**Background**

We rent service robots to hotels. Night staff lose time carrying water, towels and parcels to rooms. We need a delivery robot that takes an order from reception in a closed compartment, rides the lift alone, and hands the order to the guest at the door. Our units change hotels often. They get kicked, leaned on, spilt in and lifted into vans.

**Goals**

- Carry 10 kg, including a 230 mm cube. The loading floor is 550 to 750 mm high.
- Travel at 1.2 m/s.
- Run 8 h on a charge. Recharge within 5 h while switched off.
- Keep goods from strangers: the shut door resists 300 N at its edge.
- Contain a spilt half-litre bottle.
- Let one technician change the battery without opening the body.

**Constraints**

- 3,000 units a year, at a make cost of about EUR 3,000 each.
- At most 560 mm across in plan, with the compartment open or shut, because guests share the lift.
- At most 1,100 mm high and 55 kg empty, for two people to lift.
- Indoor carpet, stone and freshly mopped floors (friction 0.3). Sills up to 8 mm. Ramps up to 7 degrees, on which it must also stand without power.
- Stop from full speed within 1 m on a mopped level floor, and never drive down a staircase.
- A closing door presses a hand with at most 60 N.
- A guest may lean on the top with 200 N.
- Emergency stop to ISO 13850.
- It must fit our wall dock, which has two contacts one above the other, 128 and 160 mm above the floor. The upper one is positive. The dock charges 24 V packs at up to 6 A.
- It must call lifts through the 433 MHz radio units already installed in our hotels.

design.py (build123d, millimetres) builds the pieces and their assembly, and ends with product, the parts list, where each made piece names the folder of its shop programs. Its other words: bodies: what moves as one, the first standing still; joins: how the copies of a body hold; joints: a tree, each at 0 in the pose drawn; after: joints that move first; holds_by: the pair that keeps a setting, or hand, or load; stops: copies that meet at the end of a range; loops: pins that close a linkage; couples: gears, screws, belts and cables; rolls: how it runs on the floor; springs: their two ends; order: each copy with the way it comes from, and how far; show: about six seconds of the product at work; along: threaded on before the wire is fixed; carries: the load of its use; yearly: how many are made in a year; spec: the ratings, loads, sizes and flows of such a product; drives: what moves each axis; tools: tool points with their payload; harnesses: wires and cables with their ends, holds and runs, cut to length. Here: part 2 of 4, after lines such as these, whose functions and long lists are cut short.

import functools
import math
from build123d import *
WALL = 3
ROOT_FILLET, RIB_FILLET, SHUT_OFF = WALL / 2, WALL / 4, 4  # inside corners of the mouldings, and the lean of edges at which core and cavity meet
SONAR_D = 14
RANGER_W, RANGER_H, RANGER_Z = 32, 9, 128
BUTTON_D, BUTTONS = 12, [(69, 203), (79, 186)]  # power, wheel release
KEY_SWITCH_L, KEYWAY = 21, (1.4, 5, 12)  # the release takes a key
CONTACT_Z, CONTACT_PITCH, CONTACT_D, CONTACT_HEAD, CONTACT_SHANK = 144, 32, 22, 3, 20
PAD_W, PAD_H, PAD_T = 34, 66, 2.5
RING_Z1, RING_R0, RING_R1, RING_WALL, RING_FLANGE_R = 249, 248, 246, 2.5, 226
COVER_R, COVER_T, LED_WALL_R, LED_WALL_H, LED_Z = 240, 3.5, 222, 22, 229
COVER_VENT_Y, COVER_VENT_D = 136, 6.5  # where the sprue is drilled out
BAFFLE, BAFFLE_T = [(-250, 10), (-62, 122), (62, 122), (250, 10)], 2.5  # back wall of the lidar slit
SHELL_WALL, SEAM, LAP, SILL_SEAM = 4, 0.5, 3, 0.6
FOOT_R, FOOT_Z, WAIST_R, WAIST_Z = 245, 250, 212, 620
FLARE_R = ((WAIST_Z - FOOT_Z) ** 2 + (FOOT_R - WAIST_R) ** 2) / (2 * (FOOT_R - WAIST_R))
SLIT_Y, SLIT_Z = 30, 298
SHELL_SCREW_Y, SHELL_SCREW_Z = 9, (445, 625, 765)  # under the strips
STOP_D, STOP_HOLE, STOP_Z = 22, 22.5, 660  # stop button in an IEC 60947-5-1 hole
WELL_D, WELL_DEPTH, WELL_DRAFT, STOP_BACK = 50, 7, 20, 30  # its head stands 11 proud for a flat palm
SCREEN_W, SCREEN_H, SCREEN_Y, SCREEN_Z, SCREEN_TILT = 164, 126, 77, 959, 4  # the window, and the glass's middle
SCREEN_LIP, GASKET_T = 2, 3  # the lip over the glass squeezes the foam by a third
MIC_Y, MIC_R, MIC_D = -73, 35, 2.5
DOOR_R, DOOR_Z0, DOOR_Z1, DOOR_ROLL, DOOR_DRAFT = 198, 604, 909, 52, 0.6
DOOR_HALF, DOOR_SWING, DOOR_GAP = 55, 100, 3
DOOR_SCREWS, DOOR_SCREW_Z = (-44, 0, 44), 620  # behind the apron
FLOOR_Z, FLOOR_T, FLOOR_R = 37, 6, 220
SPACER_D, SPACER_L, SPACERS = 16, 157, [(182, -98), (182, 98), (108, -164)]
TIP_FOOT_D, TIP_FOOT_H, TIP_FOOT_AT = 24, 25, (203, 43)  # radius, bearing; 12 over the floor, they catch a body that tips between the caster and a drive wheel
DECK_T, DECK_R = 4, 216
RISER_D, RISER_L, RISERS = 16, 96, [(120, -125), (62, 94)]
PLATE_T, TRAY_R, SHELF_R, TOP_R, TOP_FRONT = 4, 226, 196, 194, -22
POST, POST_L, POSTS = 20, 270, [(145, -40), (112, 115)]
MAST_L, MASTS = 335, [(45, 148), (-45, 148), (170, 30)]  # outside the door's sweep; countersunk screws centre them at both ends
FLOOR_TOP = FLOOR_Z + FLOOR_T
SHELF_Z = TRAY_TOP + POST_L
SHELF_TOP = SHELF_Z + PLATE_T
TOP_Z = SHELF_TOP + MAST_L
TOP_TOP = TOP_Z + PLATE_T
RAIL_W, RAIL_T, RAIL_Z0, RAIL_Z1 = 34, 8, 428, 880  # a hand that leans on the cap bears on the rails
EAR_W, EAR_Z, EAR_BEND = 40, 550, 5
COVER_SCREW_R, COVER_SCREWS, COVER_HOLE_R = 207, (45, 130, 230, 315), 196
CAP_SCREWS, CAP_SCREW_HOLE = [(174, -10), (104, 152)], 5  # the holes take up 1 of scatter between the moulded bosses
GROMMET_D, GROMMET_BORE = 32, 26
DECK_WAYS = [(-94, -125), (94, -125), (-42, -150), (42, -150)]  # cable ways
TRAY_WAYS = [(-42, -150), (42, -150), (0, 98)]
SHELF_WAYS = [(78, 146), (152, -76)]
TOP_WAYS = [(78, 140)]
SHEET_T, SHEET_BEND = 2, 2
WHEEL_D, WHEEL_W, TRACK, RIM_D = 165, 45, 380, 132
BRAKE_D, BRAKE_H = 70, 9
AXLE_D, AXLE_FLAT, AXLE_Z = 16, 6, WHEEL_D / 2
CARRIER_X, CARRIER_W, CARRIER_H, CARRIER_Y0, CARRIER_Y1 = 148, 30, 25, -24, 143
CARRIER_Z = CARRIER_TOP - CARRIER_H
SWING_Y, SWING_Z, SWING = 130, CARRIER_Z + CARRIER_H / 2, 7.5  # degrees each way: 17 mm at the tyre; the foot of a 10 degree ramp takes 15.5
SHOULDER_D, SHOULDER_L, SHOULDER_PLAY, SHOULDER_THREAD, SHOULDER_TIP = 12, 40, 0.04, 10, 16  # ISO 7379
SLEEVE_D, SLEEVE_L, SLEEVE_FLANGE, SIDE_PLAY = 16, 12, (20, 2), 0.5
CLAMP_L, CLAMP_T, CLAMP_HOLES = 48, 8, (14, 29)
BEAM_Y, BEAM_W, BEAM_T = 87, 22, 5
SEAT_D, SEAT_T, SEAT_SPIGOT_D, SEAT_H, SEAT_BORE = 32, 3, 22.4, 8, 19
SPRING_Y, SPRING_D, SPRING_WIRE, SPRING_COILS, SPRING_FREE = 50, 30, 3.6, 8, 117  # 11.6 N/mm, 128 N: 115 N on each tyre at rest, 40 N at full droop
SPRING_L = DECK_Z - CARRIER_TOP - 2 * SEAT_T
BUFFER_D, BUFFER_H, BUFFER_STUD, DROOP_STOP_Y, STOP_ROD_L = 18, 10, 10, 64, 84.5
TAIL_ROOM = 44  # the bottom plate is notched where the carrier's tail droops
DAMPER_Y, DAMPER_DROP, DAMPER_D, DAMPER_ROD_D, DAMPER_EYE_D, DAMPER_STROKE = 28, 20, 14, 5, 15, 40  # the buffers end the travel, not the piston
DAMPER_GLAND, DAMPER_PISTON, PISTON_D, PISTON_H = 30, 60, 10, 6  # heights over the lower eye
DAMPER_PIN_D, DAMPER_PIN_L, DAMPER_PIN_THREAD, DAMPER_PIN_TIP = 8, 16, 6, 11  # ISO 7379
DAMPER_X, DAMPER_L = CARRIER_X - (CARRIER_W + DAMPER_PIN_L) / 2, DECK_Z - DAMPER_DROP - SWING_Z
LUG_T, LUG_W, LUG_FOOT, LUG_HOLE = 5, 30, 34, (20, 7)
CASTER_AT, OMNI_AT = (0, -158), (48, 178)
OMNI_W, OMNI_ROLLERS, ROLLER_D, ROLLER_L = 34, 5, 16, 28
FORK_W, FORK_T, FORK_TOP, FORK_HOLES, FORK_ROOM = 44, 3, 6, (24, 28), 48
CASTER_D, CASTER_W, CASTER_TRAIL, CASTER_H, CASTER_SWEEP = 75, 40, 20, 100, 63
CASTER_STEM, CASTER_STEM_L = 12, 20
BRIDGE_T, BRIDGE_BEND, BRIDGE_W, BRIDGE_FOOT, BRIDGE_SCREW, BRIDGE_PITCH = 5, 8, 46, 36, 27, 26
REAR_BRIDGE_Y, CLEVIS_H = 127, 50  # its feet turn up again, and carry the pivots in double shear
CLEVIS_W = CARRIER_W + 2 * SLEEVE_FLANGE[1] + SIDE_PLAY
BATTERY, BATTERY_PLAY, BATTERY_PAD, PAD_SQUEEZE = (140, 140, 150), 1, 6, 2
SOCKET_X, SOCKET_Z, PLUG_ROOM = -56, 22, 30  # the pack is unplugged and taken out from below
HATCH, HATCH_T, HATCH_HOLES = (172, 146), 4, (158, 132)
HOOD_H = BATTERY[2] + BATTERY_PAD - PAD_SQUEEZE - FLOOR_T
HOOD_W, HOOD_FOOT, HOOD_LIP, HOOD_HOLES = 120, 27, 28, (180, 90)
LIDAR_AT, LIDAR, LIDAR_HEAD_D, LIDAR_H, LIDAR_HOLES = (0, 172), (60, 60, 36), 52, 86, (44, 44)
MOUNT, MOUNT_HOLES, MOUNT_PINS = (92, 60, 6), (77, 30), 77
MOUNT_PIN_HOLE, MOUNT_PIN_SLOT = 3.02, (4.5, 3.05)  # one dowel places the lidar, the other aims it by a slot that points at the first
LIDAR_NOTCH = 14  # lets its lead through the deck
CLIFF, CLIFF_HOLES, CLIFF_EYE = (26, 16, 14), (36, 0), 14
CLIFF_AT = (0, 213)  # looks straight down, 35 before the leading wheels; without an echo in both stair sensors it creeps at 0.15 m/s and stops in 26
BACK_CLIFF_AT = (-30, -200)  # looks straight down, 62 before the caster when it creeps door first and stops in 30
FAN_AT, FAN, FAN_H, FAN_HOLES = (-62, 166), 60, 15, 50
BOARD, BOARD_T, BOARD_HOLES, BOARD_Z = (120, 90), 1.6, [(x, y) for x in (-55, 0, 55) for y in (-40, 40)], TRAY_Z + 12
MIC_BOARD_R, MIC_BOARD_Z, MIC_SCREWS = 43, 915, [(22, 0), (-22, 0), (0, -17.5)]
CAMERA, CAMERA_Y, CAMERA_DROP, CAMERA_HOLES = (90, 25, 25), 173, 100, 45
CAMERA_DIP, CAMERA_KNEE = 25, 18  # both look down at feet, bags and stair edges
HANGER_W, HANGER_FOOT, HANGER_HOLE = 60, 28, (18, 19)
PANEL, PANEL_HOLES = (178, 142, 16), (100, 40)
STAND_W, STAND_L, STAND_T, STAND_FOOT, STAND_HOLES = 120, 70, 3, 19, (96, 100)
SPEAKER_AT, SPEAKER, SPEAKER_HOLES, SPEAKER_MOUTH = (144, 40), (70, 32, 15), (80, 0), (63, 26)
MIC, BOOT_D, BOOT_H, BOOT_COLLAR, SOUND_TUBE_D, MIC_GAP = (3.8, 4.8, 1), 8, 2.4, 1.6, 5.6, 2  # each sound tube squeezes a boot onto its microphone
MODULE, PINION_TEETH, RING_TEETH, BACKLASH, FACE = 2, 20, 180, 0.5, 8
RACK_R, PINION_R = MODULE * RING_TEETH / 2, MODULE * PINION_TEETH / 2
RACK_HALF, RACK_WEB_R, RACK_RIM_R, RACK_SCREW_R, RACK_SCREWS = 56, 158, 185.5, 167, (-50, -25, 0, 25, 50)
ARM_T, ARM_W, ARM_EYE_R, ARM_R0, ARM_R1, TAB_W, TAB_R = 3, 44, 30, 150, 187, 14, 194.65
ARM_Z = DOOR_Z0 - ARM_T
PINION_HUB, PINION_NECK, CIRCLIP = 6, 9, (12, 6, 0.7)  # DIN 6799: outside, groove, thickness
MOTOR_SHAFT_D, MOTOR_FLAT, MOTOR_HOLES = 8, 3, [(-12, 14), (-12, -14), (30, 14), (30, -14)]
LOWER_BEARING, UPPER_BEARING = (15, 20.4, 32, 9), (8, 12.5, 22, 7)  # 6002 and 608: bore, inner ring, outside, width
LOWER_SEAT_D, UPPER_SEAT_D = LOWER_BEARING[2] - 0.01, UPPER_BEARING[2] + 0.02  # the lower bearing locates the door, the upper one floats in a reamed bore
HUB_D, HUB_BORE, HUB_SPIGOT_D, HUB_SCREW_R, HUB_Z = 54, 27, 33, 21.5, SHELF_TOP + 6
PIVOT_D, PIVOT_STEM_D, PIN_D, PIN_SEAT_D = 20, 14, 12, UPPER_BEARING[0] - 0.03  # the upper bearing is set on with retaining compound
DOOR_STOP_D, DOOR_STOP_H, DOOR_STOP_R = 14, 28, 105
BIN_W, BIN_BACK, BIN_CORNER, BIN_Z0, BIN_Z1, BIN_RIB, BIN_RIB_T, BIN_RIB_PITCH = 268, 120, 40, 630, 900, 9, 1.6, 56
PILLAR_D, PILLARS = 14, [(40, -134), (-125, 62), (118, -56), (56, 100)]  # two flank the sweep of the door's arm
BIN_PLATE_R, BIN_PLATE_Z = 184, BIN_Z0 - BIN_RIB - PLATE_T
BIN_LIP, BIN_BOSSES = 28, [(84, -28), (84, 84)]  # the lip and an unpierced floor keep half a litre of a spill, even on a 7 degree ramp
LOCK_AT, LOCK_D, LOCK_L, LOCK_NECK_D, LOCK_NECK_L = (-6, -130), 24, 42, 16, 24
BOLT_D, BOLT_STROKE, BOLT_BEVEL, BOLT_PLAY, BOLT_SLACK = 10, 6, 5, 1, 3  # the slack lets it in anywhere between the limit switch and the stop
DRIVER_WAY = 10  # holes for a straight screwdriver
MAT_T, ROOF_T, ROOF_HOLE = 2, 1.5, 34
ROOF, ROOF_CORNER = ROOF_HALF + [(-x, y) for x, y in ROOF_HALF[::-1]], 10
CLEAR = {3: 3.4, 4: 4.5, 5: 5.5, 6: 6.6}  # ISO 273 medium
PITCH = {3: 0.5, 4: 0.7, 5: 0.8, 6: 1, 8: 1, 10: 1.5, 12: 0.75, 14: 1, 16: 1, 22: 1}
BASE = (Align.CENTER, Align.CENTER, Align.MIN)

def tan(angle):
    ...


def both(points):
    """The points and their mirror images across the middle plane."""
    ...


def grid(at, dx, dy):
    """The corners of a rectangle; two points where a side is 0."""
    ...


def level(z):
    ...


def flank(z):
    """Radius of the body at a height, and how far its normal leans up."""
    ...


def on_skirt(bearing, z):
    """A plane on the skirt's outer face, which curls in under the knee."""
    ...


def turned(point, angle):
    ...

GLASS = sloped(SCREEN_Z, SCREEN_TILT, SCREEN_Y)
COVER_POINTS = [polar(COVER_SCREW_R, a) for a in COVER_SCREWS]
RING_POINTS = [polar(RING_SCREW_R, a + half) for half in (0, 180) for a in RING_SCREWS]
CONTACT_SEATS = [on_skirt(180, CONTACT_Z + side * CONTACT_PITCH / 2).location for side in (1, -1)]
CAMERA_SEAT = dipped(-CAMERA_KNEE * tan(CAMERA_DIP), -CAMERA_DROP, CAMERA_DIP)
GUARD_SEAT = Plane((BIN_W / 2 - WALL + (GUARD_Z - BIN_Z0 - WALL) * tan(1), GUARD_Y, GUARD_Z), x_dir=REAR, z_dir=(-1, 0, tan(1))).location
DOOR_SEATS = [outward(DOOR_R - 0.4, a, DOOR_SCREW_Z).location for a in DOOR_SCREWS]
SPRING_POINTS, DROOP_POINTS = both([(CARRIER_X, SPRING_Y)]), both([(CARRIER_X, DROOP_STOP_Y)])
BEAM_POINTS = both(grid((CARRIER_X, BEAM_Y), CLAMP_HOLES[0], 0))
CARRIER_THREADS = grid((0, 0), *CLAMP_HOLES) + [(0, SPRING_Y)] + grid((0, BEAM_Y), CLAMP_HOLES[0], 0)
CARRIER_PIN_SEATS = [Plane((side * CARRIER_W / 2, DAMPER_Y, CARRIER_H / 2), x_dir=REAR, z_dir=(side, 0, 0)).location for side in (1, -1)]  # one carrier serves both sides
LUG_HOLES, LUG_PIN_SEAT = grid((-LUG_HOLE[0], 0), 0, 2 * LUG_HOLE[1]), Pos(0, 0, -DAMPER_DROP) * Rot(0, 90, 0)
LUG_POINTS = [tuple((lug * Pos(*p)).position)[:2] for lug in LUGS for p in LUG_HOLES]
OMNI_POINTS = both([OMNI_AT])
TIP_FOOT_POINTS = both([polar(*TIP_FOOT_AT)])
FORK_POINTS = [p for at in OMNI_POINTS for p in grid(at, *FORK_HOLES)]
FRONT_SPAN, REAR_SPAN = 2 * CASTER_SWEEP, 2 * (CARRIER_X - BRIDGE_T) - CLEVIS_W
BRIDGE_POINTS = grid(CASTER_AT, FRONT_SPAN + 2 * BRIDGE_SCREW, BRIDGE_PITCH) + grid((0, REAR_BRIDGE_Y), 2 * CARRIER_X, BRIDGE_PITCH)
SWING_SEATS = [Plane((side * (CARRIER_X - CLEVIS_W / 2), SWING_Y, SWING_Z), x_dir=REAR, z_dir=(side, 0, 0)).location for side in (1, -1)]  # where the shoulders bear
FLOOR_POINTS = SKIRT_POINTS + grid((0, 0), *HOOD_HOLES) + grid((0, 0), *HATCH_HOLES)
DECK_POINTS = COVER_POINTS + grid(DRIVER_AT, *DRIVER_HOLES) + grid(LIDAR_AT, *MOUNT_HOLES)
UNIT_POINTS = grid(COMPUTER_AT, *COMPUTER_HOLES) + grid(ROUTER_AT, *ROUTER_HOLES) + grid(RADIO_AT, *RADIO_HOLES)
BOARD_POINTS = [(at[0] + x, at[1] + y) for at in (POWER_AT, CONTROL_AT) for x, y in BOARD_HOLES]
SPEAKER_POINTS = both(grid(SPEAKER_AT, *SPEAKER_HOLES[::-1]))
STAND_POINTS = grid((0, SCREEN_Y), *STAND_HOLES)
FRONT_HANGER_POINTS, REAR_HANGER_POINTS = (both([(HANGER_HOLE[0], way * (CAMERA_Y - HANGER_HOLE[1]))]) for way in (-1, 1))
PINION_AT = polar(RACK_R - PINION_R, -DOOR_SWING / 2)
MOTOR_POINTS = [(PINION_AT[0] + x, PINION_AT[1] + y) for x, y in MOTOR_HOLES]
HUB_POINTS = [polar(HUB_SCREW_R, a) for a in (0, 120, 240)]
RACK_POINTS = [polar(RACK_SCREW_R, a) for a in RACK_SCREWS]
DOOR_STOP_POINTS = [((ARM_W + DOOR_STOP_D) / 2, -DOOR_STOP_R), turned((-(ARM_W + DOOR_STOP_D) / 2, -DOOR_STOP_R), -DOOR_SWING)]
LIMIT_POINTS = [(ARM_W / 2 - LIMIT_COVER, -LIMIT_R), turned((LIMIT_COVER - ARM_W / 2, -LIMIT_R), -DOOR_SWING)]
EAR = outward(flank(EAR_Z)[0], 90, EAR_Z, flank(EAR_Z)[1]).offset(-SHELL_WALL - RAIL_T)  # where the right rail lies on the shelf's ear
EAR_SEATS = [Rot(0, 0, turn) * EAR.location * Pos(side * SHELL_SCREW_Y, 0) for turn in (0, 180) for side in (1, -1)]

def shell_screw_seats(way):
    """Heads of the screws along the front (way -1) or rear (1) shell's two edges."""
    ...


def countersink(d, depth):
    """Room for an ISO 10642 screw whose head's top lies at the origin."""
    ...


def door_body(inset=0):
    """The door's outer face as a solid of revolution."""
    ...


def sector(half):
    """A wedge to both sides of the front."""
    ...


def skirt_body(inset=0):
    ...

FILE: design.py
def make_base_cover(drilled=True):
    """Floor and back wall of the lidar slit; the LED strip lies round the wall under it."""
    top = RING_Z1 + COVER_T
    front = [*BAFFLE, (250, -260), (-250, -260)][::-1]
    with BuildPart() as baffle:
        with BuildSketch(level(top)):
            Polygon(*front, align=None)
            offset(amount=COVER_T, kind=Kind.INTERSECTION)
        extrude(amount=SLIT_Z - top, taper=0.6)
        with BuildSketch(level(top)):
            Polygon(*front, align=None)
            offset(amount=COVER_T - BAFFLE_T, kind=Kind.INTERSECTION)
        extrude(amount=SLIT_Z - top, taper=-0.6, mode=Mode.SUBTRACT)
        with Locations((0, 0, top - 1)):
            Cylinder(2 * COVER_R, 1, align=BASE)
            fillet(baffle.edges().filter_by(GeomType.LINE).filter_by_position(Axis.Z, top - 0.1, top + 0.1), ROOT_FILLET)
            Cone(COVER_R - 2.8, COVER_R - 11, SLIT_Z - top + 1, align=BASE, mode=Mode.INTERSECT)
    with BuildPart() as cover:
        with BuildSketch(Plane.XZ) as section:
            Polygon((0, RING_Z1), (LED_WALL_R - 2.8, RING_Z1), (LED_WALL_R - 2.55, RING_Z1 - LED_WALL_H), (LED_WALL_R - 0.25, RING_Z1 - LED_WALL_H),
                    (LED_WALL_R, RING_Z1), (COVER_R, RING_Z1), (COVER_R - 0.1, top), (0, top), align=None)
            fillet(section.vertices().sort_by_distance((LED_WALL_R, RING_Z1))[:2], ROOT_FILLET)
        revolve(axis=Axis.Z)
        add(baffle.part)
        with BuildSketch(level(RING_Z1)):  # for the risers and cables
            Polygon(*front, align=None)
            offset(amount=-3)
            Circle(COVER_HOLE_R, mode=Mode.INTERSECT)
            with Locations(LIDAR_AT):
                Circle(LIDAR_HEAD_D / 2 + 1.5)
            with Locations(COVER_POINTS):
                Circle(2.5)
            with Locations(RING_POINTS):
                Circle(CLEAR[3] / 2)
            if drilled:
                with Locations((0, COVER_VENT_Y)):
                    Circle(COVER_VENT_D / 2)
        extrude(amount=COVER_T, mode=Mode.SUBTRACT)
    return cover.part


def make_contact_pad():
    with BuildPart() as pad:
        with BuildSketch(on_skirt(180, CONTACT_Z).offset(-2)):
            SlotOverall(PAD_H, PAD_W, rotation=90)
        extrude(amount=PAD_T + 2, taper=2)
        add(skirt_body(), mode=Mode.SUBTRACT)
        with Locations(CONTACT_SEATS):
            Cylinder(3.2, 12, mode=Mode.SUBTRACT)
    return pad.part


# ======== Chassis and frame ========
def bent_strip(plane, line, t, r, width):
    """Sheet of thickness t along a middle line, with inside bend radius r."""
    points = [Vector(p) for p in line]
    normals = [Vector(0, 0, 1).cross(b - a).normalized() for a, b in zip(points, points[1:])]
    mitres = [(a + b) / (1 + a.dot(b)) * t / 2 for a, b in zip(normals[:1] + normals, normals + normals[-1:])]
    with BuildSketch() as section:
        Polygon(*[p - m for p, m in zip(points, mitres)], *[p + m for p, m in zip(points, mitres)][::-1], align=None)
        for before, p, m in zip(points, points[1:-1], mitres[1:]):
            for corner in (p + m, p - m):
                fillet(section.vertices().sort_by_distance(corner)[0], r if (corner - p).dot(before - p) > 0 else r + t)
    with BuildPart() as strip:
        with BuildSketch(plane):
            add(section.sketch)
        extrude(amount=width / 2, both=True)
    return strip.part


def battery_way(size, rim):
    """The battery's outline with a bay for its plug."""
    with BuildSketch() as way:
        RectangleRounded(*size, 6)
        with Locations((SOCKET_X, -BATTERY[1] / 2)):
            RectangleRounded(PLUG_ROOM + 2 * rim, 2 * (PLUG_ROOM + rim), 6)
    return way.sketch


def make_battery_hatch():
    with BuildPart() as hatch:
        with BuildSketch():
            add(battery_way(HATCH, 2))
            with GridLocations(*HATCH_HOLES, 2, 2):
                Circle(CLEAR[4] / 2, mode=Mode.SUBTRACT)
        extrude(amount=HATCH_T)
    return hatch.part


def make_bottom_plate():
    with BuildPart() as plate:
        with BuildSketch():
            Circle(FLOOR_R)
            with GridLocations(TRACK + 24, 0, 2, 1):
                RectangleRounded(80, WHEEL_D + 5, 8, mode=Mode.SUBTRACT)
            add(battery_way((BATTERY[0] + BATTERY_PLAY, BATTERY[1] + BATTERY_PLAY), 0), mode=Mode.SUBTRACT)
            with Locations(both([(CARRIER_X + CARRIER_W / 2, CARRIER_Y0 - 4)])):
                RectangleRounded(2 * CARRIER_W + 4, TAIL_ROOM, 4, align=(Align.CENTER, Align.MIN), mode=Mode.SUBTRACT)
            with Locations((0, CASTER_AT[1] - CASTER_SWEEP)):  # the bay in which the caster swings
                RectangleRounded(FRONT_SPAN, 4 * CASTER_SWEEP, CASTER_SWEEP - 2, mode=Mode.SUBTRACT)
            with Locations([(x, y + CASTER_D / 2) for x, y in OMNI_POINTS]):
                RectangleRounded(FORK_ROOM, 2 * CASTER_D + 10, 6, mode=Mode.SUBTRACT)
            with Locations((0, CLIFF_AT[1] + CLIFF_EYE / 2)):
                SlotCenterToCenter(CLIFF_EYE, CLIFF_EYE, rotation=90, mode=Mode.SUBTRACT)
            for points, d in ((both(SPACERS) + TIP_FOOT_POINTS, CLEAR[6]), (BRIDGE_POINTS + DROOP_POINTS, 6), (FLOOR_POINTS, 4), (grid(CLIFF_AT, *CLIFF_HOLES), 3)):
                with Locations(points):
                    Circle(d / 2, mode=Mode.SUBTRACT)
        extrude(amount=FLOOR_T)
    return plate.part


def make_deck():
    with BuildPart() as plate:
        with BuildSketch():
            Circle(DECK_R)
            with Locations(LIDAR_AT):  # the lidar is changed from below
                RectangleRounded(LIDAR[0] + 2, LIDAR[1] + 2, 6, mode=Mode.SUBTRACT)
                with Locations((0, -LIDAR[1] / 2)):
                    RectangleRounded(LIDAR_NOTCH, 2 * LIDAR_NOTCH, 5, mode=Mode.SUBTRACT)
            for points, d in ((DECK_WAYS, GROMMET_D), (both(SPACERS + RISERS) + SPRING_POINTS, CLEAR[6]), (grid(LIDAR_AT, MOUNT_PINS, 0), 3),
                              (LUG_POINTS, CLEAR[5]), (DECK_POINTS, 4)):
                with Locations(points):
                    Circle(d / 2, mode=Mode.SUBTRACT)
        extrude(amount=DECK_T)
    return plate.part


def make_tray():
    with BuildPart() as plate:
        with BuildSketch():
            Circle(TRAY_R)
            for points, d in ((TRAY_WAYS, GROMMET_D), (both(RISERS), CLEAR[6]), (both(POSTS), CLEAR[5]), (BOARD_POINTS, 4.2),
                              (UNIT_POINTS, 4), (grid(FAN_AT, FAN_HOLES, FAN_HOLES), 3)):
                with Locations(points):
                    Circle(d / 2, mode=Mode.SUBTRACT)
            with Locations(FAN_AT), GridLocations(0, 10, 1, 5):  # the fan draws from the lidar slit
                SlotOverall(38, 5.5, mode=Mode.SUBTRACT)
        extrude(amount=PLATE_T)
    return plate.part


def make_shelf():
    middle = EAR.offset(-PLATE_T / 2)
    tip, corner = (middle.from_local_coords((0, up)) for up in (-10, (SHELF_Z + PLATE_T / 2 - middle.origin.Z) / middle.y_dir.Z))
    line = [(-tip.X, tip.Z), (-corner.X, corner.Z), (corner.X, corner.Z), (tip.X, tip.Z)]
    with BuildPart() as plate:
        with BuildSketch(level(SHELF_Z)):
            Circle(SHELF_R)
            Rectangle(2 * SHELF_R - 14, 2 * SHELF_R + 2, mode=Mode.INTERSECT)
        extrude(amount=PLATE_T)
        add(bent_strip(Plane.XZ, line, PLATE_T, EAR_BEND, EAR_W))
        with BuildSketch(level(SHELF_Z)):
            for points, d in ((SHELF_WAYS, GROMMET_D), ([PINION_AT], 16.2), ([LOCK_AT], LOCK_NECK_D + 0.2), (LIMIT_POINTS, 8), (both(POSTS) + DOOR_STOP_POINTS, CLEAR[5]),
                              (MOTOR_POINTS + PILLARS, CLEAR[4]), (FRONT_HANGER_POINTS, 4), (both(BIN_BOSSES + CAP_SCREWS), DRIVER_WAY)):
                with Locations(points):
                    Circle(d / 2)
        extrude(amount=PLATE_T, mode=Mode.SUBTRACT)
        with Locations(hanging([(0, 0)] + MASTS, SHELF_Z)):  # the screws' cones centre the door's pivot and the masts
            add(countersink(5, PLATE_T + 1), mode=Mode.SUBTRACT)
        with Locations(EAR_SEATS):
            Cylinder(2.7, 10, mode=Mode.SUBTRACT)  # for M4 clinch nuts
    return plate.part


def make_top_plate():
    with BuildPart() as plate:
        with BuildSketch() as outline:
            Circle(TOP_R)
            with Locations((0, TOP_FRONT)):
                Rectangle(500, 300, align=(Align.CENTER, Align.MIN), mode=Mode.INTERSECT)
            fillet(outline.vertices().group_by(Axis.Y)[0], 8)
            for points, d in ((TOP_WAYS, GROMMET_D), (both(CAP_SCREWS), CAP_SCREW_HOLE), ([(0, 0)], CLEAR[4]), (STAND_POINTS, CLEAR[3]),
                              (REAR_HANGER_POINTS, 4), (SPEAKER_POINTS, 3)):
                with Locations(points):
                    Circle(d / 2, mode=Mode.SUBTRACT)
        extrude(amount=PLATE_T)
        with Locations(standing(MASTS, PLATE_T)):
            add(countersink(5, PLATE_T + 1), mode=Mode.SUBTRACT)
    return plate.part


def pillar(d, length, thread):
    """A round bar, chamfered and tapped at both ends."""
    with BuildPart() as bar:
        Cylinder(d / 2, length, align=BASE)
        chamfer(bar.edges().filter_by(GeomType.CIRCLE), 0.5)
        with Locations(Pos(0, 0, length), Rot(180, 0, 0)):
            add(blind_thread(thread), mode=Mode.SUBTRACT)
    return bar.part


def thread_depth(d):
    return 2.5 * d


def drill_depth(d):
    return thread_depth(d) + 4


def blind_thread(d):
    """A tapped hole that goes down from the origin, with its pilot and the drill's point."""
    core = (d - PITCH[d]) / 2
    with BuildPart() as hole:
        with BuildSketch(Plane.XZ):
            Polygon((0, 0), (0, -drill_depth(d) - core * tan(31)), (core, -drill_depth(d)), (core, -thread_depth(d)), (d / 2, -thread_depth(d)), (d / 2, 0), align=None)
        revolve(axis=Axis.Z)
    return hole.part


def make_spacer():
    return pillar(SPACER_D, SPACER_L, 6)


def make_riser():
    return pillar(RISER_D, RISER_L, 6)


def make_stop_rod():
    """Hangs in the spring and meets the bump stop."""
    return pillar(SPACER_D, STOP_ROD_L, 6)


def make_tip_foot():
    """Drawn with its sole up; it hangs under the bottom plate."""
    r, h = TIP_FOOT_D / 2, TIP_FOOT_H
    with BuildPart() as foot:
        add(lathed((0, 0), (r, 0), (r, h - 4), (r - 4, h), (0, h)))
        add(blind_thread(6).moved(Rot(180, 0, 0)), mode=Mode.SUBTRACT)
    return foot.part


def make_bin_pillar():
    return pillar(PILLAR_D, BIN_PLATE_Z - SHELF_TOP, 4)


def post_outline():
    """20 x 20 profile with four slots of 6."""
    half = [(POST / 2 - 0.6, -POST / 2), (POST / 2, 0.6 - POST / 2), (POST / 2, -3.1), (8.2, -3.1), (8.2, -5.5), (6.7, -5.5), (4, -2.8)]
    side = half[1:] + [(x, -y) for x, y in half[:0:-1]]
    return [turned(p, 90 * k) for k in range(4) for p in side]


def post(length):
    with BuildPart() as bar:
        with BuildSketch():
            Polygon(*post_outline(), align=None)
            Circle(2.1, mode=Mode.SUBTRACT)
        extrude(amount=length)
        with Locations((0, 0, 0), (0, 0, length)):
            Cylinder(2.5, 2 * thread_depth(6), mode=Mode.SUBTRACT)
    return bar.part


def make_post():
    return post(POST_L)


def make_mast():
    return post(MAST_L)


def rail_seats():
    """Heads of the shell screws on the right rail."""
    return [seat for way in (-1, 1) for seat in shell_screw_seats(way)[:len(SHELL_SCREW_Z)]]


def make_side_rail():
    """Lies behind the seam and follows the flare; both shells are screwed to it."""
    face = WAIST_R - SHELL_WALL
    with BuildPart() as rail:
        with BuildSketch(level(WAIST_Z)) as section:
            Circle(face)
            with Locations((face, 0)):
                Rectangle(2 * RAIL_T, RAIL_W, mode=Mode.INTERSECT)
        extrude(amount=RAIL_Z1 - WAIST_Z)
        revolve(section.sketch.faces(), Axis((WAIST_R + FLARE_R, 0, WAIST_Z), (0, -1, 0)), flank(RAIL_Z0)[1])
        with Locations(rail_seats()):
            Cylinder(2, 30, mode=Mode.SUBTRACT)
        with Locations([seat * Pos(0, 0, RAIL_T - 0.6) for seat in EAR_SEATS[:2]]):
            add(countersink(4, 10), mode=Mode.SUBTRACT)
    return rail.part


def hat(span, height, foot, t):
    """Middle line of a hat section with the given room under it."""
    half = [(span / 2 + t / 2, height + t / 2), (span / 2 + t / 2, t / 2), (span / 2 + foot, t / 2)]
    return [(-x, z) for x, z in half[::-1]] + half


def caster_bridge(y, line, tongue, holes):
    """A bent strip across the robot at y, with a tongue (x0, x1, to y) on its top; drawn in place."""
    x0, x1, tip = tongue
    with BuildPart() as bridge:
        add(bent_strip(Plane.XZ.offset(-y), [(x, z + FLOOR_TOP) for x, z in line], BRIDGE_T, BRIDGE_BEND, BRIDGE_W))
        with BuildSketch(level(CASTER_H)), Locations(((x0 + x1) / 2, (y + tip) / 2)):
            RectangleRounded(x1 - x0, abs(tip - y), 6)
        extrude(amount=BRIDGE_T)
        for points, d in [(BRIDGE_POINTS, CLEAR[6])] + holes:
            with Locations(points):
                Cylinder(d / 2, CASTER_H + BRIDGE_T, align=BASE, mode=Mode.SUBTRACT)
    return bridge.part


def make_front_bridge():
    x, y = BACK_CLIFF_AT
    return caster_bridge(CASTER_AT[1], hat(FRONT_SPAN, CASTER_H - FLOOR_TOP, BRIDGE_FOOT, BRIDGE_T), (x - 24, x + 24, y - 13),
                         [([CASTER_AT], CASTER_STEM + 0.5), ([BACK_CLIFF_AT], CLIFF_EYE), (grid(BACK_CLIFF_AT, *CLIFF_HOLES), 3)])


def make_rear_bridge():
    line = hat(REAR_SPAN, CASTER_H - FLOOR_TOP, CLEVIS_W + 1.5 * BRIDGE_T, BRIDGE_T)
    x, y = OMNI_AT
    with BuildPart() as bridge:
        add(caster_bridge(REAR_BRIDGE_Y, [(line[0][0], CLEVIS_H), *line, (line[-1][0], CLEVIS_H)], (-x - 32, x + 32, y + FORK_ROOM / 2 + 2), []))
        with Locations(standing(FORK_POINTS, CASTER_H + BRIDGE_T)):  # the screws' cones square the forks
            add(countersink(5, BRIDGE_T + 1), mode=Mode.SUBTRACT)
        with Locations(SWING_SEATS):
            Cylinder(SHOULDER_THREAD / 2 + 0.05, 3 * BRIDGE_T, mode=Mode.SUBTRACT)
            Cylinder(SHOULDER_D / 2, SHOULDER_L, align=BASE, mode=Mode.SUBTRACT)
    return bridge.part


def make_battery_hood():
    y, z = (BATTERY[1] + BATTERY_PLAY + SHEET_T) / 2, HOOD_H + SHEET_T / 2
    with BuildPart() as hood:
        add(bent_strip(Plane.XZ, hat(BATTERY[0] + BATTERY_PLAY, HOOD_H, HOOD_FOOT, SHEET_T), SHEET_T, SHEET_BEND, HOOD_W))
        add(bent_strip(Plane.YZ, [(-y, z - HOOD_LIP), (-y, z), (y, z), (y, z - HOOD_LIP)], SHEET_T, SHEET_BEND, HOOD_W - 20))
        with Locations(grid((0, 0), *HOOD_HOLES)):
            Cylinder(CLEAR[4] / 2, 10, mode=Mode.SUBTRACT)
    return hood.part


def make_battery_pad():
    with BuildPart() as pad:
        with BuildSketch():
            RectangleRounded(BATTERY[0] - 20, HOOD_W - 10, 5)
        extrude(amount=BATTERY_PAD)
    return pad.part


def make_motor_carrier():
    """A trailing arm. Its origin is under the axle, which lies along x."""
    with BuildPart() as arm:
        with Locations((0, CARRIER_Y0)):
            Box(CARRIER_W, CARRIER_Y1 - CARRIER_Y0, CARRIER_H, align=(Align.CENTER, Align.MIN, Align.MIN))
        with BuildSketch(Plane.YZ):
            with Locations((0, AXLE_Z - CARRIER_Z + 10)):
                SlotCenterToCenter(20, AXLE_D, rotation=90)
            with Locations((SWING_Y, SWING_Z - CARRIER_Z)):
                Circle(SLEEVE_D / 2)
        extrude(amount=CARRIER_W, both=True, mode=Mode.SUBTRACT)
        chamfer(arm.edges().filter_by(lambda e: e.is_closed), 0.5)
        with Locations(standing(CARRIER_THREADS, CARRIER_H)):
            add(blind_thread(6), mode=Mode.SUBTRACT)
        with Locations(CARRIER_PIN_SEATS[0]):
            Cylinder(DAMPER_PIN_THREAD / 2, 2 * CARRIER_W, mode=Mode.SUBTRACT)
    return arm.part


def make_twist_beam():
    """15 mm between the two tyres stress it to 370 MPa."""
    with BuildPart() as beam:
        with BuildSketch():
            RectangleRounded(2 * CARRIER_X + CARRIER_W, BEAM_W, 3)
            with Locations([(x, 0) for x, _ in BEAM_POINTS]):
                Circle(CLEAR[6] / 2, mode=Mode.SUBTRACT)
        extrude(amount=BEAM_T)
    return beam.part


def make_axle_clamp():
    with BuildPart() as plate:
        with BuildSketch():
            RectangleRounded(CARRIER_W, CLAMP_L, 4)
            with GridLocations(*CLAMP_HOLES, 2, 2):
                Circle(CLEAR[6] / 2, mode=Mode.SUBTRACT)
        extrude(amount=CLAMP_T)
    return plate.part


def lathed(*outline):
    """A solid of revolution about z through (r, z) corners."""
    with BuildPart() as body:
        with BuildSketch(Plane.XZ):
            Polygon(*outline, align=None)
        revolve(axis=Axis.Z)
    return body.part


def tube(d, bore, length):
    with BuildPart() as ring:
        with BuildSketch():
            Circle(d / 2)
            Circle(bore / 2, mode=Mode.SUBTRACT)
        extrude(amount=length)
    return ring.part


def make_spring_seat():
    hole, cup, spigot = CLEAR[6] / 2, SEAT_BORE / 2, SEAT_SPIGOT_D / 2
    return lathed((hole, 0), (SEAT_D / 2, 0), (SEAT_D / 2 - 0.1, SEAT_T), (spigot, SEAT_T), (spigot - 0.3, SEAT_H), (cup + 0.1, SEAT_H), (cup, SEAT_T), (hole + 0.05, SEAT_T))


def make_spring():
    """The room that the coil takes as fitted"""
    return tube(SPRING_D, SPRING_D - 2 * SPRING_WIRE, SPRING_L)


def make_damper_lug():
    """Hangs under the deck at z = 0; the damper's pin bears on its face at x = 0."""
    t = LUG_T
    with BuildPart() as lug:
        add(bent_strip(Plane.XZ, [(-LUG_FOOT, -t / 2), (-t / 2, -t / 2), (-t / 2, -DAMPER_DROP - 10)], t, t, LUG_W))
        with Locations(LUG_HOLES):
            Cylinder(2.5, 2 * t, mode=Mode.SUBTRACT)
        with Locations(LUG_PIN_SEAT):
            Cylinder(DAMPER_PIN_THREAD / 2, 2 * t, mode=Mode.SUBTRACT)
    return lug.part


def make_lidar_mount():
    with BuildPart() as plate:
        with BuildSketch():
            RectangleRounded(*MOUNT[:2], 5)
            for points, d in ((grid((0, 0), *MOUNT_HOLES), CLEAR[4]), (grid((0, 0), *LIDAR_HOLES), CLEAR[3]), ([(-MOUNT_PINS / 2, 0)], MOUNT_PIN_HOLE)):
                with Locations(points):
                    Circle(d / 2, mode=Mode.SUBTRACT)
            with Locations((MOUNT_PINS / 2, 0)):
                SlotOverall(*MOUNT_PIN_SLOT, mode=Mode.SUBTRACT)
        extrude(amount=MOUNT[2])
    return plate.part


def make_camera_hanger():
    """Hangs under a plate at z = 0, its face on y = 0; the camera sits below the knee and looks toward +y."""
    t, tip = SHEET_T, (CAMERA_SEAT * Pos(0, 10, -SHEET_T / 2)).position
    knee = tip.Z + (-t / 2 - tip.Y) / tan(CAMERA_DIP)
    with BuildPart() as hanger:
        add(bent_strip(Plane.YZ, [(-HANGER_FOOT, -t / 2), (-t / 2, -t / 2), (-t / 2, knee), (tip.Y, tip.Z)], t, SHEET_BEND, HANGER_W))
        with Locations(both([(HANGER_HOLE[0], -HANGER_HOLE[1])])):
            Cylinder(CLEAR[4] / 2, 10, mode=Mode.SUBTRACT)
        with Locations(CAMERA_SEAT), GridLocations(CAMERA_HOLES, 0, 2, 1):
            Cylinder(CLEAR[3] / 2, 10, mode=Mode.SUBTRACT)
    return hanger.part


def make_screen_stand():
    t, middle = STAND_T, GLASS.offset(-PANEL[2] - STAND_T / 2).origin
    legs = [SCREEN_Y + way * (STAND_L + t) / 2 for way in (-1, 1)]
    tops = [(y, middle.Z + (y - middle.Y) * tan(SCREEN_TILT)) for y in legs]
    foot = TOP_TOP + t / 2
    with BuildPart() as stand:
        add(bent_strip(Plane.YZ, [(legs[0] - STAND_FOOT, foot), (legs[0], foot), *tops, (legs[1], foot), (legs[1] + STAND_FOOT, foot)], t, t, STAND_W))
        with Locations(GLASS.offset(-PANEL[2])), GridLocations(*PANEL_HOLES, 2, 2):
            Cylinder(CLEAR[4] / 2, 10, mode=Mode.SUBTRACT)
        with Locations(level(foot)), Locations(STAND_POINTS):
            Cylinder(1.5, 4, mode=Mode.SUBTRACT)
    return stand.part


def gasket(outside, window, r):
    with BuildPart() as frame:
        with BuildSketch():
            RectangleRounded(*outside, r)
            RectangleRounded(*window, 2, mode=Mode.SUBTRACT)
        extrude(amount=GASKET_T)
    return frame.part


def make_screen_gasket():
    return gasket((SCREEN_W + 9, SCREEN_H + 9), (SCREEN_W, SCREEN_H), 5)

def make_speaker_gasket():
    return gasket(SPEAKER[:2], SPEAKER_MOUTH, 3)


def make_microphone_boot():
    bore, seat, top = MIC_D / 2 + 0.25, SOUND_TUBE_D / 2, BOOT_H + BOOT_COLLAR
    with BuildPart() as boot:
        add(lathed((bore, 0), (BOOT_D / 2, 0), (BOOT_D / 2, top), (seat + 0.3, top), (seat, BOOT_H), (bore, BOOT_H)))
        Box(*MIC, align=BASE, mode=Mode.SUBTRACT)
    return boot.part


# ======== Door drive and bin ========
def make_lower_pivot():
    seat, shoulder, top = LOWER_BEARING[0] / 2, HUB_Z - SHELF_TOP, BIN_PLATE_Z - SHELF_TOP
    end, stem = shoulder + LOWER_BEARING[3] + 1, PIVOT_STEM_D / 2
    with BuildPart() as pivot:
        add(lathed((0, 0), (PIVOT_D / 2 - 0.5, 0), (PIVOT_D / 2, 0.5), (PIVOT_D / 2, shoulder), (seat, shoulder), (seat, end), (stem, end + 1), (stem, top - 0.5), (stem - 0.5, top), (0, top)))
        add(blind_thread(5).moved(Rot(180, 0, 0)), mode=Mode.SUBTRACT)
        add(blind_thread(4).moved(Pos(0, 0, top)), mode=Mode.SUBTRACT)
    return pivot.part


def make_upper_pivot():
    """Drawn with its seat up; it hangs under the top plate."""
    shoulder, seat = TOP_Z - DOOR_Z1, PIN_SEAT_D / 2
    top = shoulder + UPPER_BEARING[3] + 1
    return lathed((2, 0), (PIN_D / 2 - 0.5, 0), (PIN_D / 2, 0.5), (PIN_D / 2, shoulder), (seat, shoulder), (seat, top - 0.5), (seat - 0.5, top), (2, top))


def make_door_stop():
    with BuildPart() as stop:
        Cylinder(DOOR_STOP_D / 2, DOOR_STOP_H, align=BASE)
        chamfer(stop.edges().filter_by(GeomType.CIRCLE), 0.5)
        add(blind_thread(5).moved(Rot(180, 0, 0)), mode=Mode.SUBTRACT)
    return stop.part


def make_door_hub():
    seat, width, face = LOWER_SEAT_D / 2, LOWER_BEARING[3], ARM_Z - HUB_Z
    top = face + ARM_T
    with BuildPart() as hub:
        add(lathed((seat + 0.5, 0), (HUB_D / 2, 0), (HUB_D / 2, face), (HUB_SPIGOT_D / 2, face), (HUB_SPIGOT_D / 2, top - 0.5), (HUB_SPIGOT_D / 2 - 0.5, top),
                   (HUB_BORE / 2, top), (HUB_BORE / 2, width), (seat, width), (seat, 0.5)))
        with Locations(HUB_POINTS):
            Cylinder(2, 2 * top, mode=Mode.SUBTRACT)
    return hub.part


def make_door_arm():
    """A spoke with the slot for the lock's bolt, an arc that carries the rack, and three tabs for the door."""
    t = ARM_T
    tab = bent_strip(Plane.YZ, [(10 - ARM_R1, t / 2), (t / 2 - TAB_R, t / 2), (t / 2 - TAB_R, DOOR_SCREW_Z + 6 - ARM_Z)], t, t, TAB_W)
    with BuildPart() as arm:
        with BuildSketch() as outline:
            Circle(ARM_R1)
            Circle(ARM_R0, mode=Mode.SUBTRACT)
            Polygon(*sector(RACK_HALF), align=None, mode=Mode.INTERSECT)
            Rectangle(ARM_W, ARM_R0 + 5, align=(Align.CENTER, Align.MAX))
            fillet(outline.vertices().filter_by(lambda v: v.Y < -50), 6)
            Circle(ARM_EYE_R)
            for points, d in (([(0, 0)], HUB_SPIGOT_D + 0.2), (HUB_POINTS, CLEAR[4]), (RACK_POINTS, 3)):
                with Locations(points):
                    Circle(d / 2, mode=Mode.SUBTRACT)
            with Locations((LOCK_AT[0] + BOLT_SLACK / 2, LOCK_AT[1])):
                SlotCenterToCenter(BOLT_SLACK, BOLT_D + BOLT_PLAY, mode=Mode.SUBTRACT)
        extrude(amount=t)
        with Locations([Rot(0, 0, a) for a in DOOR_SCREWS]):
            add(tab)
        with Locations([Pos(0, 0, -ARM_Z) * seat for seat in DOOR_SEATS]):
            Cylinder(1.5, 20, mode=Mode.SUBTRACT)
    return arm.part


def tooth(teeth, r0, r1, play):
    """One 20 degree involute tooth along +x between two radii, `play` thicker on the pitch circle."""
    pitch_r = MODULE * teeth / 2
    base_r = pitch_r * math.cos(math.radians(20))
    roll = lambda r: math.sqrt(max((r / base_r) ** 2 - 1, 0))
    half = lambda r: (math.pi * MODULE / 2 + play) / (2 * pitch_r) + roll(pitch_r) - math.atan(roll(pitch_r)) - roll(r) + math.atan(roll(r))
    start = max(r0 + 0.1, base_r)
    upper = [(r * math.cos(half(r)), r * math.sin(half(r))) for r in [r0] + [start + (r1 - start) * k / 4 for k in range(5)]]
    lower = [(x, -y) for x, y in upper]
    with BuildSketch() as shape:
        with BuildLine():
            Spline(*lower[1:])
            Line(lower[-1], upper[-1])
            Spline(*upper[:0:-1])
            Polyline(upper[1], upper[0], lower[0], lower[1])
        make_face()
    return shape.sketch


def make_door_rack():
    """An arc of an internal gear under a web; z = 0 is the web's top."""
    tip, step = RACK_R - 0.85 * MODULE, 360 / RING_TEETH
    with BuildPart() as rack:
        with BuildSketch(Plane.XZ.rotated((0, 0, -90 - RACK_HALF + step / 2))):
            Polygon((RACK_WEB_R, 0), (RACK_WEB_R, -WALL), (tip, -WALL), (tip, -WALL - FACE), (RACK_RIM_R - 0.3, -WALL - FACE), (RACK_RIM_R, 0), align=None)
        revolve(axis=Axis.Z, revolution_arc=2 * RACK_HALF - step)
        gaps = round(2 * RACK_HALF / step) - 1
        with BuildSketch(level(-WALL)):
            with PolarLocations(0, gaps, -90 - RACK_HALF + step, gaps * step):
                add(tooth(RING_TEETH, tip - 0.5, RACK_R + 1.25 * MODULE, BACKLASH / 2))
        extrude(amount=-FACE, mode=Mode.SUBTRACT)
        with Locations(hanging(RACK_POINTS, 0.1 - WALL)):
            add(countersink(3, 5), mode=Mode.SUBTRACT)
    return rack.part


def shaft_section(play=0):
    with BuildSketch() as section:
        Circle((MOTOR_SHAFT_D - play) / 2)
        with Locations((MOTOR_FLAT - play / 2, 0)):
            Rectangle(4, 10, align=(Align.MIN, Align.CENTER), mode=Mode.SUBTRACT)
    return section.sketch


def make_pinion():
    root = PINION_R - 1.25 * MODULE
    with BuildPart() as pinion:
        with BuildSketch():
            Circle(root)
            with PolarLocations(0, PINION_TEETH):
                add(tooth(PINION_TEETH, root - 0.5, PINION_R + MODULE, -BACKLASH / 2))
        extrude(amount=FACE)
        add(lathed((0, 0), (0, -PINION_NECK), (7.2, -PINION_NECK), (7.4, 0)))
        with BuildSketch():
            add(shaft_section())
        extrude(amount=PINION_NECK + 1, both=True, taper=-0.55, mode=Mode.SUBTRACT)
        add(lathed((7, WALL), (root - 2.4, WALL), (root - 2.2, FACE), (0, FACE), (0, PINION_HUB), (6.9, PINION_HUB)), mode=Mode.SUBTRACT)  # cored to an even wall
    return pinion.part


@functools.cache
def bin_body(inset=0):
    """The bin as a tub that runs on past the door."""
    with BuildPart() as tub:
        with BuildSketch(level(BIN_Z0 + inset)):
            with Locations((0, BIN_BACK - inset)):
                RectangleRounded(BIN_W - 2 * inset, 400 - 2 * inset, BIN_CORNER - inset, align=(Align.CENTER, Align.MAX))
        extrude(amount=BIN_Z1 - BIN_Z0, taper=-1)
        fillet(tub.faces().sort_by(Axis.Z)[0].edges(), 8 - inset)
    return tub.part


def make_bin(drilled=True):
    with BuildPart() as cell:  # the room between four ribs
        with BuildSketch(level(BIN_Z0 - BIN_RIB)):
            RectangleRounded(BIN_RIB_PITCH - BIN_RIB_T, BIN_RIB_PITCH - BIN_RIB_T, ROOT_FILLET)
        extrude(amount=BIN_RIB, taper=1)
        fillet(cell.faces().sort_by(Axis.Z)[-1].edges(), RIB_FILLET)
    with BuildPart() as ribs:
        with BuildSketch(level(BIN_Z0 + WALL / 2)):
            add(bin_floor(9.5))
        extrude(amount=-BIN_RIB - WALL / 2, taper=20)
        with GridLocations(BIN_RIB_PITCH, BIN_RIB_PITCH, 5, 7):
            add(cell.part, mode=Mode.SUBTRACT)
    inside, top = DOOR_R - 2 * WALL - DOOR_GAP, BIN_Z0 + WALL + BIN_LIP
    lip = lathed((inside, BIN_Z0), (DOOR_R, BIN_Z0), (DOOR_R, top), (inside + 0.4, top))
    with BuildPart() as room:
        add(bin_body(WALL))
        add(lip, mode=Mode.SUBTRACT)
        fillet(room.edges().sort_by_distance((0, -inside, BIN_Z0 + WALL))[0], ROOT_FILLET)
    with BuildPart() as liner:
        add(bin_body())
        add(room.part, mode=Mode.SUBTRACT)
        add(door_body(WALL + DOOR_GAP), mode=Mode.INTERSECT)
        add(ribs.part)
        with Locations(standing(both(BIN_BOSSES), BIN_Z0 - BIN_RIB)):
            Cone(3.5, 3.7, BIN_RIB, align=BASE)
            Cone(1.45, 1.35, BIN_RIB + 1, align=BASE, mode=Mode.SUBTRACT)
        if drilled:
            with Locations(GUARD_SEAT):
                Cylinder(SONAR_D / 2 + 0.1, 10, mode=Mode.SUBTRACT)
    return liner.part


def make_bin_plate():
    """The bin's ribs bear on it all over; it bridges the sweep of the door's arm."""
    with BuildPart() as plate:
        with BuildSketch() as outline:
            add(bin_floor(0))
            Circle(BIN_PLATE_R, mode=Mode.INTERSECT)
            fillet(outline.vertices().group_by(Axis.Y)[0], 10)
            with Locations(PILLARS + [(0, 0)] + both(BIN_BOSSES)):
                Circle(CLEAR[4] / 2, mode=Mode.SUBTRACT)
        extrude(amount=PLATE_T)
    return plate.part


def bin_floor(inset):
    with BuildSketch() as floor:
        with Locations((0, BIN_BACK - inset)):
            RectangleRounded(BIN_W - 2 * inset, 400, BIN_CORNER - inset, align=(Align.CENTER, Align.MAX))
        Circle(DOOR_R - inset - 2, mode=Mode.INTERSECT)
    return floor.sketch


def make_bin_roof():
    """Keeps a guest's hand from the head's wiring; the lamp shines through it."""
    with BuildPart() as roof:
        with BuildSketch() as outline:
            Polygon(*ROOF, align=None)
            fillet(outline.vertices(), ROOF_CORNER)
            RectangleRounded(ROOF_HOLE, ROOF_HOLE, ROOF_CORNER, mode=Mode.SUBTRACT)
        extrude(amount=ROOF_T)
    return roof.part


def make_bin_mat():
    with BuildPart() as mat:
        with BuildSketch() as outline:
            add(bin_floor(9))
            fillet(outline.vertices().group_by(Axis.Y)[0], 10)
        extrude(amount=MAT_T)
    return mat.part


# ======== Boards ========
def bare_board():
    with BuildPart() as board:
        with BuildSketch():
            RectangleRounded(*BOARD, 3)
            with Locations(BOARD_HOLES):
                Circle(1.6, mode=Mode.SUBTRACT)
        extrude(amount=BOARD_T)
    return board.part


def make_power_board():
    return bare_board()


def make_control_board():
    return bare_board()


def make_microphone_board():
    with BuildPart() as board:
        with BuildSketch():
            Circle(MIC_BOARD_R)
            with Locations(MIC_SCREWS):
                Circle(1.6, mode=Mode.SUBTRACT)
        extrude(amount=BOARD_T)
    return board.part


# ======== Bought units ========
def make_hub_stator():
    """Axle and stator of a 6.5 inch hub motor: z is the axis, outward; the flat looks toward +y."""
    shoulder = CARRIER_X + CARRIER_W / 2 - TRACK / 2
    end = shoulder - CARRIER_W - 2
    with BuildPart() as stator:
        add(lathed((0, end), (AXLE_D / 2, end), (AXLE_D / 2, shoulder), (10, shoulder), (10, -13), (54, -13), (54, 13), (10, 13), (10, 19), (0, 19)))
        with Locations((0, AXLE_FLAT, end)):
            Box(20, 5, shoulder - end, align=(Align.CENTER, Align.MIN, Align.MIN), mode=Mode.SUBTRACT)
    return stator.part


def make_hub_rotor():
    half = WHEEL_W / 2
    with BuildPart() as rotor:
        add(lathed((10.05, -half), (RIM_D / 2, -half), (RIM_D / 2, half), (BRAKE_D / 2, half), (BRAKE_D / 2 - 2, half + BRAKE_H), (0, half + BRAKE_H),
                   (0, 19.5), (10.05, 19.5), (10.05, 13.2), (54.5, 13.2), (54.5, -13.2), (10.05, -13.2)))
        with Locations(level(-half)), PolarLocations(RIM_D / 2 - 6, 6):
            Cylinder(3, 3, mode=Mode.SUBTRACT)
    return rotor.part


def make_tyre():
    with BuildPart() as tyre:
        Cylinder(WHEEL_D / 2, WHEEL_W)
        fillet(tyre.edges().filter_by(GeomType.CIRCLE), 12)
        Cylinder(RIM_D / 2, WHEEL_W, mode=Mode.SUBTRACT)
    return tyre.part


def make_caster_plate():
    """The swivel's upper race with its stem. The caster's three parts have their origin on the floor, under the swivel."""
    z, stem, tip = CASTER_H, CASTER_STEM / 2, CASTER_H + CASTER_STEM_L
    with BuildPart() as plate:
        add(lathed((0, z - 16), (8, z - 16), (8, z - 14), (5, z - 14), (5, z - 9), (21, z - 9), (21, z - 4), (stem, z - 4), (stem, tip - 1), (stem - 1, tip), (0, tip)))
        with BuildSketch(level(z)):
            RegularPolygon(15, 6, major_radius=False)
        extrude(amount=-4)
    return plate.part


def make_caster_fork():
    z = CASTER_H
    with BuildPart() as fork:
        with BuildSketch(Plane.YZ):
            with Locations((-CASTER_TRAIL, CASTER_D / 2)):
                Circle(12)
            Polygon((-CASTER_TRAIL - 11, CASTER_D / 2), (11 - CASTER_TRAIL, CASTER_D / 2 - 3), (19, z - 17), (-20, z - 17), align=None)
            with Locations((-CASTER_TRAIL, CASTER_D / 2)):
                Circle(4.05, mode=Mode.SUBTRACT)
        extrude(amount=4.9, both=True)
        add(lathed((0, z - 18), (22, z - 18), (22, z - 9.1), (5.05, z - 9.1), (5.05, z - 13.9), (8.2, z - 13.9), (8.2, z - 16.2), (0, z - 16.2)))
    return fork.part


def make_caster_wheel():
    with BuildPart() as wheel:
        with Locations(Pos(0, -CASTER_TRAIL, CASTER_D / 2) * Rot(0, 90, 0)):
            Cylinder(CASTER_D / 2, CASTER_W)
            Cylinder(CASTER_D / 2, 10, mode=Mode.SUBTRACT)
            fillet(wheel.edges().filter_by(GeomType.CIRCLE), 3)
            Cylinder(4, 12)
    return wheel.part


def make_omni_fork():
    """Fork and wheel have their origin on the floor, under the axle."""
    with BuildPart() as fork:
        with BuildSketch(Plane.YZ):
            Polygon((-12, CASTER_D / 2), (12, CASTER_D / 2), (FORK_W / 2, CASTER_H), (-FORK_W / 2, CASTER_H), align=None)
            with Locations((0, CASTER_D / 2)):
                Circle(12)
                Circle(4.05, mode=Mode.SUBTRACT)
        extrude(amount=FORK_W / 2, both=True)
        Box(FORK_W - 2 * FORK_T, FORK_W, CASTER_H - FORK_TOP, align=BASE, mode=Mode.SUBTRACT)
        with Locations(level(CASTER_H)), GridLocations(*FORK_HOLES, 2, 2):
            Cylinder(2.5, 2 * FORK_TOP, mode=Mode.SUBTRACT)
    return fork.part


def make_omni_wheel():
    """Two staggered rows of barrel rollers, which let it roll sideways; they are drawn as one with the hub"""
    r, pitch_r = CASTER_D / 2, (CASTER_D - ROLLER_D) / 2
    end = math.sqrt(r ** 2 - (ROLLER_L / 2) ** 2) - pitch_r
    with BuildPart() as roller:
        with BuildSketch():
            with BuildLine():
                arc = ThreePointArc((end, -ROLLER_L / 2), (ROLLER_D / 2, 0), (end, ROLLER_L / 2))
                Polyline(arc @ 1, (0, ROLLER_L / 2), (0, -ROLLER_L / 2), arc @ 0)
            make_face()
        revolve(axis=Axis.Y)
    with BuildPart() as wheel:
        with Locations(Pos(0, 0, r) * Rot(0, 90, 0)):
            Cylinder(pitch_r, OMNI_W + 1)
            Cylinder(7, FORK_W - 2 * FORK_T - 0.2)
            Cylinder(4, FORK_W)
            for row in (0, 1):
                with Locations((0, 0, (row - 0.5) * OMNI_W / 2)), PolarLocations(pitch_r, OMNI_ROLLERS, row * 180 / OMNI_ROLLERS):
                    add(roller.part)
    return wheel.part


def damper_end(stem, z):
    """A part of the damper with its eye at height z. Both parts have their origin in the lower eye."""
    with BuildPart() as end:
        add(stem)
        with Locations(Pos(0, 0, z) * Rot(0, 90, 0)):
            Cylinder(DAMPER_EYE_D / 2, DAMPER_PIN_L - 0.4)
            Cylinder(DAMPER_PIN_D / 2, DAMPER_PIN_L, mode=Mode.SUBTRACT)
    return end.part


def make_damper_body():
    r, gland, bore, top = DAMPER_D / 2, DAMPER_ROD_D / 2 + 0.05, PISTON_D / 2 + 0.05, DAMPER_L - 11
    low, high = DAMPER_PISTON - DAMPER_STROKE / 2, DAMPER_PISTON + PISTON_H + DAMPER_STROKE / 2
    return damper_end(lathed((gland, DAMPER_GLAND), (r, DAMPER_GLAND), (r, top), (4, top), (4, DAMPER_L - 5), (0, DAMPER_L - 5), (0, high), (bore, high), (bore, low), (gland, low)), DAMPER_L)


def make_damper_rod():
    r, piston, top = DAMPER_ROD_D / 2, PISTON_D / 2, DAMPER_PISTON + PISTON_H
    return damper_end(lathed((0, 5), (r, 5), (r, DAMPER_PISTON), (piston, DAMPER_PISTON), (piston, top), (0, top)), 0)


def make_buffer():
    r = BUFFER_D / 2
    return lathed((0, -BUFFER_STUD), (2.4, -BUFFER_STUD), (3, 0.6 - BUFFER_STUD), (3, 0), (r, 0), (r, BUFFER_H), (0, BUFFER_H))


def make_sleeve():
    """Its flange stands on z = 0."""
    bore, r, (flange, t) = SHOULDER_D / 2, SLEEVE_D / 2, SLEEVE_FLANGE
    return lathed((bore, t - SLEEVE_L), (r, t - SLEEVE_L), (r, 0), (flange / 2, 0), (flange / 2, t), (bore, t))


def shoulder_screw(d, length, thread, tip, head, head_h, key):
    """ISO 7379; its shoulder stands on z = 0."""
    r, core, top = (d - SHOULDER_PLAY) / 2, thread / 2, length + head_h
    with BuildPart() as screw:
        add(lathed((0, -tip), (core - 1, -tip), (core, 1 - tip), (core, 0), (r, 0), (r, length), (head / 2, length), (head / 2, top), (0, top)))
        with BuildSketch(level(top)):
            RegularPolygon(key / 2, 6, major_radius=False)
        extrude(amount=-0.55 * head_h, mode=Mode.SUBTRACT)
    return screw.part


def make_shoulder_screw():
    return shoulder_screw(SHOULDER_D, SHOULDER_L, SHOULDER_THREAD, SHOULDER_TIP, 18, 9, 6)


def make_damper_pin():
    return shoulder_screw(DAMPER_PIN_D, DAMPER_PIN_L, DAMPER_PIN_THREAD, DAMPER_PIN_TIP, 13, 5.5, 4)


def case(size, holes=None, screw=4, r=3):
    """A bought unit's case on z = 0, with a flange of 2 if it has holes."""
    with BuildPart() as unit:
        with BuildSketch():
            RectangleRounded(*size[:2], r)
        extrude(amount=size[2])
        if holes:
            with BuildSketch():
                RectangleRounded(holes[0] + 2.5 * screw, holes[1] + 3 * screw, 2)
                with Locations(grid((0, 0), *holes)):
                    Circle(CLEAR[screw] / 2, mode=Mode.SUBTRACT)
            extrude(amount=2)
    return unit.part


def make_battery():
    with BuildPart() as pack:
        add(case(BATTERY, r=6))
        with Locations((SOCKET_X, -BATTERY[1] / 2, SOCKET_Z)):
            Box(16, 8, 9)  # XT60 socket
    return pack.part


def finned(size, holes, fins):
    with BuildPart() as unit:
        add(case(size, holes))
        with Locations((0, 0, size[2])), GridLocations(8, 0, fins, 1):
            Box(5, size[1], 12, mode=Mode.SUBTRACT)
    return unit.part


def with_aerials(size, holes, aerials):
    with BuildPart() as unit:
        add(case(size, holes))
        with Locations((0, size[1] / 2 - 10, size[2])), GridLocations(40, 0, aerials, 1):
            Cone(5, 3.5, 105, align=BASE)
    return unit.part


def make_fan():
    with BuildPart() as fan:
        with BuildSketch():
            RectangleRounded(FAN, FAN, 4)
            Circle(FAN / 2 - 2, mode=Mode.SUBTRACT)
            Circle(13)
            with PolarLocations(20, 7):
                Rectangle(19, 2, rotation=20)
            with GridLocations(FAN_HOLES, FAN_HOLES, 2, 2):
                Circle(CLEAR[3] / 2, mode=Mode.SUBTRACT)
        extrude(amount=FAN_H)
    return fan.part


def make_lidar():
    with BuildPart() as lidar:
        add(case(LIDAR, r=6))
        Cylinder(LIDAR_HEAD_D / 2, LIDAR_H, align=BASE)
        chamfer(lidar.edges().group_by(Axis.Z)[-1], 4)
        with GridLocations(*LIDAR_HOLES, 2, 2):
            Cylinder(1.5, 14, mode=Mode.SUBTRACT)
    return lidar.part


def make_camera():
    """Looks toward +z."""
    with BuildPart() as camera:
        with BuildSketch():
            RectangleRounded(*CAMERA[:2], 10)
        extrude(amount=CAMERA[2])
        with GridLocations(CAMERA_HOLES, 0, 2, 1):
            Cylinder(1.5, 10, mode=Mode.SUBTRACT)
        with Locations((0, 0, CAMERA[2])), GridLocations(20, 0, 4, 1):
            Cylinder(5, 2, mode=Mode.SUBTRACT)
    return camera.part


def make_touchscreen():
    """Its glass lies on z = 0."""
    with BuildPart() as panel:
        with BuildSketch():
            RectangleRounded(*PANEL[:2], 6)
        extrude(amount=-PANEL[2])
        with Locations((0, 0, -PANEL[2])), GridLocations(*PANEL_HOLES, 2, 2):
            Cylinder(2, 14, mode=Mode.SUBTRACT)
    return panel.part


def make_speaker():
    with BuildPart() as speaker:
        add(case(SPEAKER, SPEAKER_HOLES, 3))
        with BuildSketch(level(SPEAKER[2])):
            SlotOverall(SPEAKER[0] - 10, SPEAKER[1] - 6)
        extrude(amount=-3, taper=50, mode=Mode.SUBTRACT)
    return speaker.part


def make_sonar():
    r = SONAR_D / 2
    return lathed((0, -18), (r - 0.5, -18), (r, -17), (r, 0), (r + 0.8, 0), (r + 0.4, 0.8), (r - 1.5, 0.8), (r - 1.5, 0.3), (0, 0.3))


def make_ranger():
    with BuildPart() as ranger:
        with BuildSketch():
            SlotOverall(RANGER_W, RANGER_H)
        extrude(amount=-16)
        with BuildSketch():
            SlotOverall(RANGER_W + 1.6, RANGER_H + 1.6)
        extrude(amount=0.6)
        edge, catch = RANGER_H / 2, -WALL - 0.3
        with Locations([(0, side * (edge - 1), -7.5) for side in (1, -1)]):
            Box(10, 2, 13, mode=Mode.SUBTRACT)
        with BuildSketch(Plane.YZ):  # two sprung barbs catch behind the wall
            Polygon((edge - 1, -15), (edge, -15), (edge, catch - 3), (edge + 0.6, catch), (edge, catch), (edge, -2), (edge - 1, -2), align=None)
            mirror(about=Plane.YZ)
        extrude(amount=4, both=True)
    return ranger.part


def make_button():
    r = BUTTON_D / 2
    return lathed((0, -17), (r, -17), (r, 0), (r + 1.5, 0), (r + 0.5, 1.5), (r - 1.5, 1.5), (r - 1.5, 2.2), (0, 2.2))


def make_key_switch():
    r = BUTTON_D / 2
    with BuildPart() as switch:
        add(lathed((0, -KEY_SWITCH_L), (r, -KEY_SWITCH_L), (r, 0), (r + 1.5, 0), (r + 0.5, 1.5), (0, 1.5)))
        Box(*KEYWAY[:2], 2 * KEYWAY[2], mode=Mode.SUBTRACT)
    return switch.part


def make_stop_button():
    r = STOP_D / 2
    return lathed((0, -STOP_BACK), (r, -STOP_BACK), (r, 0), (14, 0), (14, 3), (9, 4), (9, 9), (15, 10), (15, 15), (11, 17.5), (0, 18))


def make_led_strip():
    with BuildPart() as strip:
        add(tube(2 * LED_WALL_R + 3.6, 2 * LED_WALL_R - 0.2, 10))
        with Locations((0, -LED_WALL_R)):
            Box(30, 20, 30, mode=Mode.SUBTRACT)
    return strip.part
